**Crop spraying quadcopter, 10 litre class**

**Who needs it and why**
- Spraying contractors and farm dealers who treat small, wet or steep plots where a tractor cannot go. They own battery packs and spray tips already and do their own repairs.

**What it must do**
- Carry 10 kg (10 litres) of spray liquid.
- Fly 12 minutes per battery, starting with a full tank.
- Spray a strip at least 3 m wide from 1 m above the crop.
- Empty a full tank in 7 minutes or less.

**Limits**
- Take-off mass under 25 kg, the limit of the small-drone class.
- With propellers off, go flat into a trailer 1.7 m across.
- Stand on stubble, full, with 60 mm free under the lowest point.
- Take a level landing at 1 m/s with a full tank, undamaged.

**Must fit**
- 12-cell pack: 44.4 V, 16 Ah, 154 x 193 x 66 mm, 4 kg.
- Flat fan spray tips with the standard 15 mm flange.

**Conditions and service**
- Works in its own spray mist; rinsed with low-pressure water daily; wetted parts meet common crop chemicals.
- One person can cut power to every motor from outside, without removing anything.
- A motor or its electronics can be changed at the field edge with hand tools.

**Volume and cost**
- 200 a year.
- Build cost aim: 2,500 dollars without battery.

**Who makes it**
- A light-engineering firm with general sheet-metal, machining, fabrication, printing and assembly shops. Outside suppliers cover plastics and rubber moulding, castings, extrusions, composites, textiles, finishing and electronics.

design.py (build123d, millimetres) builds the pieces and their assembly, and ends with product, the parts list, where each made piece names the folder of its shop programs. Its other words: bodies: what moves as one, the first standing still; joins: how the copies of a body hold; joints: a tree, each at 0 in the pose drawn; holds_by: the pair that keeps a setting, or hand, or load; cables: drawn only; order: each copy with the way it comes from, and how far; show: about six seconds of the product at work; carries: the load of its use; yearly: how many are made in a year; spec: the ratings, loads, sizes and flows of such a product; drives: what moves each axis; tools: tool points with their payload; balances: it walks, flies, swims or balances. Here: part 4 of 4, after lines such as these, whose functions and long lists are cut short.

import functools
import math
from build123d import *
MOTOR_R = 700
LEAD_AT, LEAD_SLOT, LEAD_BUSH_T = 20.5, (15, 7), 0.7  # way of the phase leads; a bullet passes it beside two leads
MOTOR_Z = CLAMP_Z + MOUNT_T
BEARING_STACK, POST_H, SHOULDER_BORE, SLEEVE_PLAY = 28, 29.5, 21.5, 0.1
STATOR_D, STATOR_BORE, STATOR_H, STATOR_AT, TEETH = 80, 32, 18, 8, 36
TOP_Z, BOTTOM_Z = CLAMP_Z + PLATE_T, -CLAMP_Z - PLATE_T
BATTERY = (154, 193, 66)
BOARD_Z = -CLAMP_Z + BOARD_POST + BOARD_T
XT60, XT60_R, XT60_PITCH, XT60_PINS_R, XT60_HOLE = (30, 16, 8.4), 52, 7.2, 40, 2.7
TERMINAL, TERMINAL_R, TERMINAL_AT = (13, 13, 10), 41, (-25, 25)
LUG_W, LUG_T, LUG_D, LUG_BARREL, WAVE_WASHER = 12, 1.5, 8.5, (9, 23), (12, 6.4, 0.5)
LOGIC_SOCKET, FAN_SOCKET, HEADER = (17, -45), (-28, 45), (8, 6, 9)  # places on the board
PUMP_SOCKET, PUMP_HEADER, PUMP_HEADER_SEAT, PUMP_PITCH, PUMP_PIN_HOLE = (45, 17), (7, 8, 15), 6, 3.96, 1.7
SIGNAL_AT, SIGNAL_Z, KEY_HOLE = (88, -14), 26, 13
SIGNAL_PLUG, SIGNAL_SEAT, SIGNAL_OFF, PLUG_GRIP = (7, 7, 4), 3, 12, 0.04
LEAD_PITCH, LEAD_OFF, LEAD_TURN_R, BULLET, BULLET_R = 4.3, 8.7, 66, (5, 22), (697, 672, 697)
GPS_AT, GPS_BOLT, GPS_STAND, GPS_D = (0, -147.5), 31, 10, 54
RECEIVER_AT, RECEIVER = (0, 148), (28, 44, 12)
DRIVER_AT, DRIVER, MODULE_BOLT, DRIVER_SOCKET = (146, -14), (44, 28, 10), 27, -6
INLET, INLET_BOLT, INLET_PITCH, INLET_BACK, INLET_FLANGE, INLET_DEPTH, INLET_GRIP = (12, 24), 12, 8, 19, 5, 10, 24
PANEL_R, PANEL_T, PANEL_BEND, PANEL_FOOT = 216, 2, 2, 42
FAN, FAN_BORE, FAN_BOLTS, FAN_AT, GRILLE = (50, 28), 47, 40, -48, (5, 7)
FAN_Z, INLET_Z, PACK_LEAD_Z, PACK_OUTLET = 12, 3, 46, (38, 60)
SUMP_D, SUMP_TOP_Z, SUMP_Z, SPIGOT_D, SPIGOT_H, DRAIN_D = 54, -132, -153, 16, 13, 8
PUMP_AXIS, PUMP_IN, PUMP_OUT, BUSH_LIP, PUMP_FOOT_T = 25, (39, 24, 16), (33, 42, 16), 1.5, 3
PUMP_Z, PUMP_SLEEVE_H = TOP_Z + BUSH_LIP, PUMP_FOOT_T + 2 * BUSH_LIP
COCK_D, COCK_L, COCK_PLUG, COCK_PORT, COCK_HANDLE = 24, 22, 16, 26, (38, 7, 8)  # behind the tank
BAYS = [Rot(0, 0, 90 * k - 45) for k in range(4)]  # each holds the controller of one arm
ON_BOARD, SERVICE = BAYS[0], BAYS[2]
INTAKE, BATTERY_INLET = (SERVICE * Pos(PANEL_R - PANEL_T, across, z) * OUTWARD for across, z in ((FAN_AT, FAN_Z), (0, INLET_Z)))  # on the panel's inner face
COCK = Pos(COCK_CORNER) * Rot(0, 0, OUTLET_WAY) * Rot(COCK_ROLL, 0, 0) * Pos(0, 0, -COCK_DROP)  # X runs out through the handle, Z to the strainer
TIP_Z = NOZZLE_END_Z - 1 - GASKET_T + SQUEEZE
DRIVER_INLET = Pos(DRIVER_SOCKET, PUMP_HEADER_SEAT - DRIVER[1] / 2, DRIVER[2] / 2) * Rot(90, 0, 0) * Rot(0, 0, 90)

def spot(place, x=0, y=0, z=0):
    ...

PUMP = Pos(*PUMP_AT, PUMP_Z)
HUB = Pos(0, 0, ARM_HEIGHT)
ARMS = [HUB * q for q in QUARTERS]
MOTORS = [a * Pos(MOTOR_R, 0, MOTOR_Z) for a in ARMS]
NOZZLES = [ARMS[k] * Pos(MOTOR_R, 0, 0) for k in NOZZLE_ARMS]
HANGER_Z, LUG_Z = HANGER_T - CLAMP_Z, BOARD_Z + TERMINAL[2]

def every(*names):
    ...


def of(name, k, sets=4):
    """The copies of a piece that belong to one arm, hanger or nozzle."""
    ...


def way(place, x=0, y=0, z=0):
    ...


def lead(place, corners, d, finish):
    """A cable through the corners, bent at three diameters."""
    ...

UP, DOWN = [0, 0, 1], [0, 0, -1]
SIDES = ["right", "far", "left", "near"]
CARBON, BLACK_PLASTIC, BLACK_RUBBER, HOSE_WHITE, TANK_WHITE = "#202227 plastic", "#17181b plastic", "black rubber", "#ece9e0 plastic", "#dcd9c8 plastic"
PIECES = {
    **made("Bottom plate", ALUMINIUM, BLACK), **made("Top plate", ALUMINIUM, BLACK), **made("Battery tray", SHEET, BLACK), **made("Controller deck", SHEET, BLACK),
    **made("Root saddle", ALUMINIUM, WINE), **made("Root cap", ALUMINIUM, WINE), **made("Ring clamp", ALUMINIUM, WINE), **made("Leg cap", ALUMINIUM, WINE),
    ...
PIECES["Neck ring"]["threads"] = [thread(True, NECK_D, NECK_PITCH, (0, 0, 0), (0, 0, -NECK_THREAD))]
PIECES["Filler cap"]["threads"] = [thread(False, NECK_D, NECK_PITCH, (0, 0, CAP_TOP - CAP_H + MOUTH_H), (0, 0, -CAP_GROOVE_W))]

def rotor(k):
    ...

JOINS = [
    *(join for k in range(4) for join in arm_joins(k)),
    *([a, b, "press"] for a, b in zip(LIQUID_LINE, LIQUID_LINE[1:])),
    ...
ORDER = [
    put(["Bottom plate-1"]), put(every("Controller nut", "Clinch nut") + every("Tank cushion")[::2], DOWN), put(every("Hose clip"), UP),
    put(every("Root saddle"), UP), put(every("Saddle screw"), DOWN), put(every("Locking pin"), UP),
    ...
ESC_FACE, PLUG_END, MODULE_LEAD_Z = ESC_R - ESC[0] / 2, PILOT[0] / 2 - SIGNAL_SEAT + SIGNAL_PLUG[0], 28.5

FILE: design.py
DRIVER_FACE, PUMP_PLUG_END = DRIVER_AT[0] - DRIVER[0] / 2, spot(Pos(*DRIVER_AT, TOP_Z) * DRIVER_INLET, z=PUMP_HEADER[2])
LOGIC_START, FAN_START = (spot(ON_BOARD, *at, BOARD_Z + HEADER[2]) for at in (LOGIC_SOCKET, FAN_SOCKET))


def phase_lead(k, n):
    """From the controller into the tube, round to its top before the hose comes in, and up into the stator."""
    start = spot(BAYS[0], ESC_FACE, 26, -12 + n * LEAD_PITCH)
    along = [spot(Rot(-turn, 0, 0), r, -LEAD_OFF, n * LEAD_PITCH) for r, turn in ((LEAD_TURN_R, 0), (102, 0), (119, 30), (136, 60), (153, 90), (BULLET_R[n + 1], 90), (MOTOR_R + LEAD_AT, 90))]
    end = (MOTOR_R + LEAD_AT, n * LEAD_PITCH, MOTOR_Z + STATOR_AT - 0.8)
    return lead(ARMS[k], [start, start + Vector(-1, 1, 0) * (start.X - LEAD_TURN_R), *along, end], 3.5, BLACK_RUBBER)


def signal_lead(k):
    """From the flight controller over the top plate and down through its window to a motor controller."""
    drop = spot(BAYS[0], *SIGNAL_AT)
    return lead(ARMS[k], [(SIGNAL_OFF, -PLUG_END, SIGNAL_Z), (SIGNAL_OFF, drop.X + drop.Y - SIGNAL_OFF, SIGNAL_Z), (drop.X, drop.Y, SIGNAL_Z), (drop.X, drop.Y, -8), spot(BAYS[0], ESC_FACE, SIGNAL_AT[1], -8)], 2, "grey rubber")


def battery_leads(side, terminal, finish):
    """From the pack out through the cover to its plug, and from the socket to a lug on the board."""
    across, lug_z, loop = side * INLET_PITCH / 2, LUG_Z + LUG_D / 2 - 0.5, PANEL_R + INLET_GRIP + 21
    start, turn = (spot(SERVICE.inverse(), -BATTERY[0] / 2 - out, PACK_OUTLET[0] - across, PACK_OUTLET[1]) for out in (0, 22 + 0.75 * across))
    pack = [start, turn, (165 - across / 4, across, PACK_LEAD_Z), (loop, across, PACK_LEAD_Z), (loop, across, INLET_Z), (PANEL_R + INLET_GRIP, across, INLET_Z)]
    board = [(PANEL_R - PANEL_T - INLET_BACK, across, INLET_Z), (185, across, INLET_Z), (155, terminal, INLET_Z), (90, terminal, lug_z), (TERMINAL_R + LUG_BARREL[1], terminal, lug_z)]
    return [lead(HUB * SERVICE, corners, 6.5, finish) for corners in (pack, board)]


def controller_lead(bay, side, finish):
    """From a power plug to its controller, with a hump of slack to draw the plug."""
    start, z = XT60_R + XT60[0] / 2, BOARD_Z + XT60[2] / 2
    return lead(HUB * bay, [(u, side * XT60_PITCH / 2, z + rise) for u, rise in ((start, 0), (start + 9, 0), ((start + ESC_FACE) / 2, 17), (ESC_FACE - 9, 0), (ESC_FACE, 0))], 4.5, finish)


# Rails
#     The plug stands outside the cover: it goes in last, and pulling it cuts every drive.
#   24 V, 5 A: the board's regulator U2, fused; a two-core lead with a 10 A plug at each end to the pump controller, and one to the fan.
#   5 V, 2 A: the board's regulator U1, fused; a slack three-core lead, with the divided pack voltage, to a side socket of the flight controller, which feeds both receivers.
# Loads
#   Each rotor motor (45 A peak): its 80 A controller, by three 14 AWG leads with bullets in the arm; the controller by two 12 AWG leads and an XT60; throttle by a signal lead.
#   Pump motor (1.5 A, 3 A peak): the pump controller, by a three-core lead; its speed by a signal lead.
#   Intake fan (0.3 A): runs whenever the pack is plugged in; each motor controller feeds its own fan.
#   Satellite receiver with compass, radio receiver: one lead each to the flight controller.
#   There are no brakes or encoders. Disarming by radio stops all five motors; loss of radio or low voltage starts a return.
CABLES = [
    *battery_leads(-1, TERMINAL_AT[0], "red rubber"), *battery_leads(1, TERMINAL_AT[1], BLACK_RUBBER),
    *(controller_lead(bay, side, finish) for bay in BAYS for side, finish in ((1, "red rubber"), (-1, BLACK_RUBBER))),
    *(phase_lead(k, n) for k in range(4) for n in (-1, 0, 1)),
    *(signal_lead(k) for k in range(4)),
    lead(HUB, [LOGIC_START, (LOGIC_START.X, LOGIC_START.Y, 7), (-38, -56, 7), (-38, -56, SIGNAL_Z), (-SIGNAL_OFF, -40, SIGNAL_Z), (-SIGNAL_OFF, -PLUG_END, SIGNAL_Z)], 2.5, "red rubber"),
    lead(HUB, [FAN_START, (FAN_START.X, FAN_START.Y, 7), (-32, 78, 7), (-36, 132, 7), *(spot(INTAKE, FAN[0] / 2 - 2, -14, -FAN[1] - back) for back in (14, 0))], 2.5, "red rubber"),
    lead(HUB, [*(spot(ON_BOARD, *PUMP_SOCKET, z) for z in (BOARD_Z + PUMP_HEADER[2], 14.5)), spot(ON_BOARD, 66, 12, 14.5), (66, -52, PUMP_PLUG_END.Z), (PUMP_PLUG_END.X, -52, PUMP_PLUG_END.Z), PUMP_PLUG_END], 4, "red rubber"),
    lead(HUB, [(PLUG_END, -SIGNAL_OFF, SIGNAL_Z), (85, -SIGNAL_OFF, SIGNAL_Z), (100, DRIVER_AT[1] + 8, MODULE_LEAD_Z), (DRIVER_FACE, DRIVER_AT[1] + 8, MODULE_LEAD_Z)], 2, "grey rubber"),
    lead(HUB, [(160, DRIVER_AT[1] + DRIVER[1] / 2, 28), (160, 20, 28), (160, 50, PUMP_Z + PUMP_AXIS), spot(PUMP, 38, -8, PUMP_AXIS), spot(PUMP, 24.5, -8, PUMP_AXIS)], 3.5, BLACK_RUBBER),
    lead(HUB, [(0, -PLUG_END, SIGNAL_Z), (0, -95, SIGNAL_Z), (0, -110, MODULE_LEAD_Z), (0, GPS_AT[1] + GPS_STAND / 2, MODULE_LEAD_Z)], 3, BLACK_RUBBER),
    lead(HUB, [(0, PLUG_END, SIGNAL_Z), (0, 95, SIGNAL_Z), (0, 110, MODULE_LEAD_Z), (0, RECEIVER_AT[1] - RECEIVER[1] / 2, MODULE_LEAD_Z)], 2.5, "grey rubber"),
]


def running(rotors, pump):
    """Both diagonal pairs turn against each other."""
    return {**{f"{side} rotor": rotors * (-1) ** k for k, side in enumerate(SIDES)}, "pump shaft": pump}


product = {
    "name": "Crop spraying quadcopter, 10 litre class",
    "yearly": 200,
    "pieces": PIECES,
    "bodies": {"frame": [], **{f"{side} rotor": rotor(k) for k, side in enumerate(SIDES)}, "pump shaft": ["Pump rotor-1"], "cock": ["Cock plug-1"]},
    "joins": JOINS,
    "joints": [*({"name": f"{side} rotor", "type": "hinge", "on": "frame", "moves": f"{side} rotor", "at": list(spot(motor, z=BEARING_STACK / 2)), "axis": UP} for side, motor in zip(SIDES, MOTORS)),
               {"name": "pump shaft", "type": "hinge", "on": "frame", "moves": "pump shaft", "at": list(spot(HUB * PUMP, 0, -30, PUMP_AXIS)), "axis": [0, 1, 0]},
               {"name": "cock", "type": "hinge", "on": "frame", "moves": "cock", "at": list(spot(HUB * COCK)), "axis": way(COCK, x=1), "holds_by": ["Cock plug-1", "Cock body-1"]}],
    # At 0.071 N m an ampere: 28 A rated, 45 A peak. Hover with a full tank takes 1.79 N m at 3590 rpm; 4800 rpm lifts 1.8 times the weight.
    "drives": [*({"joint": f"{side} rotor", "by": of("Stator core", k) + of("Magnet ring", k), "rated": 2, "peak": 3.2, "speed": 28800} for k, side in enumerate(SIDES)),
               {"joint": "pump shaft", "by": ["Pump body-1", "Pump rotor-1"], "rated": 0.08, "peak": 0.16, "speed": 18000}],
    "tools": [{"on": "Tank-1", "at": list(spot(HUB, z=-70)), "payload_kg": 10}],
    "balances": True,
    "cables": CABLES,
    "order": ORDER,
    "carries": [{"on": ["Tank-1"], "newtons": 100}],
    "show": [{"move": running(180, 0), "seconds": 1.5}, {"move": running(900, 0), "seconds": 1.5, "steady": True}, {"move": running(3240, 1800), "seconds": 3, "steady": True}],
    "spec": {
        "grams": 12000,
        "volts": 44.4, "watts": 3200, "run_hours": 0.2,
        "flows": [{"of": "water", "bar": 0, "in": list(spot(HUB, z=SUMP_TOP_Z)), "out": list(spot(HUB * PUMP, 10, *PUMP_IN[1:])), "open": {"cock": 0}, "shut": {"cock": 90}, "bore": 5},
                  {"of": "water", "bar": 0, "in": list(spot(HUB, z=SUMP_TOP_Z)), "out": list(spot(HUB * COCK, z=2 - COCK_PORT)), "open": {"cock": 180}, "shut": {"cock": 0}, "bore": 5},
                  *({"of": "water", "bar": 4, "in": list(spot(HUB * PUMP, 10, *PUMP_OUT[1:])), "out": list(spot(nozzle, z=TIP_Z - 5)), "bore": 1} for nozzle in NOZZLES)],
        "loads": [{"on": mount, "newtons": 108, "way": UP} for mount in every("Motor mount")],
    },
}
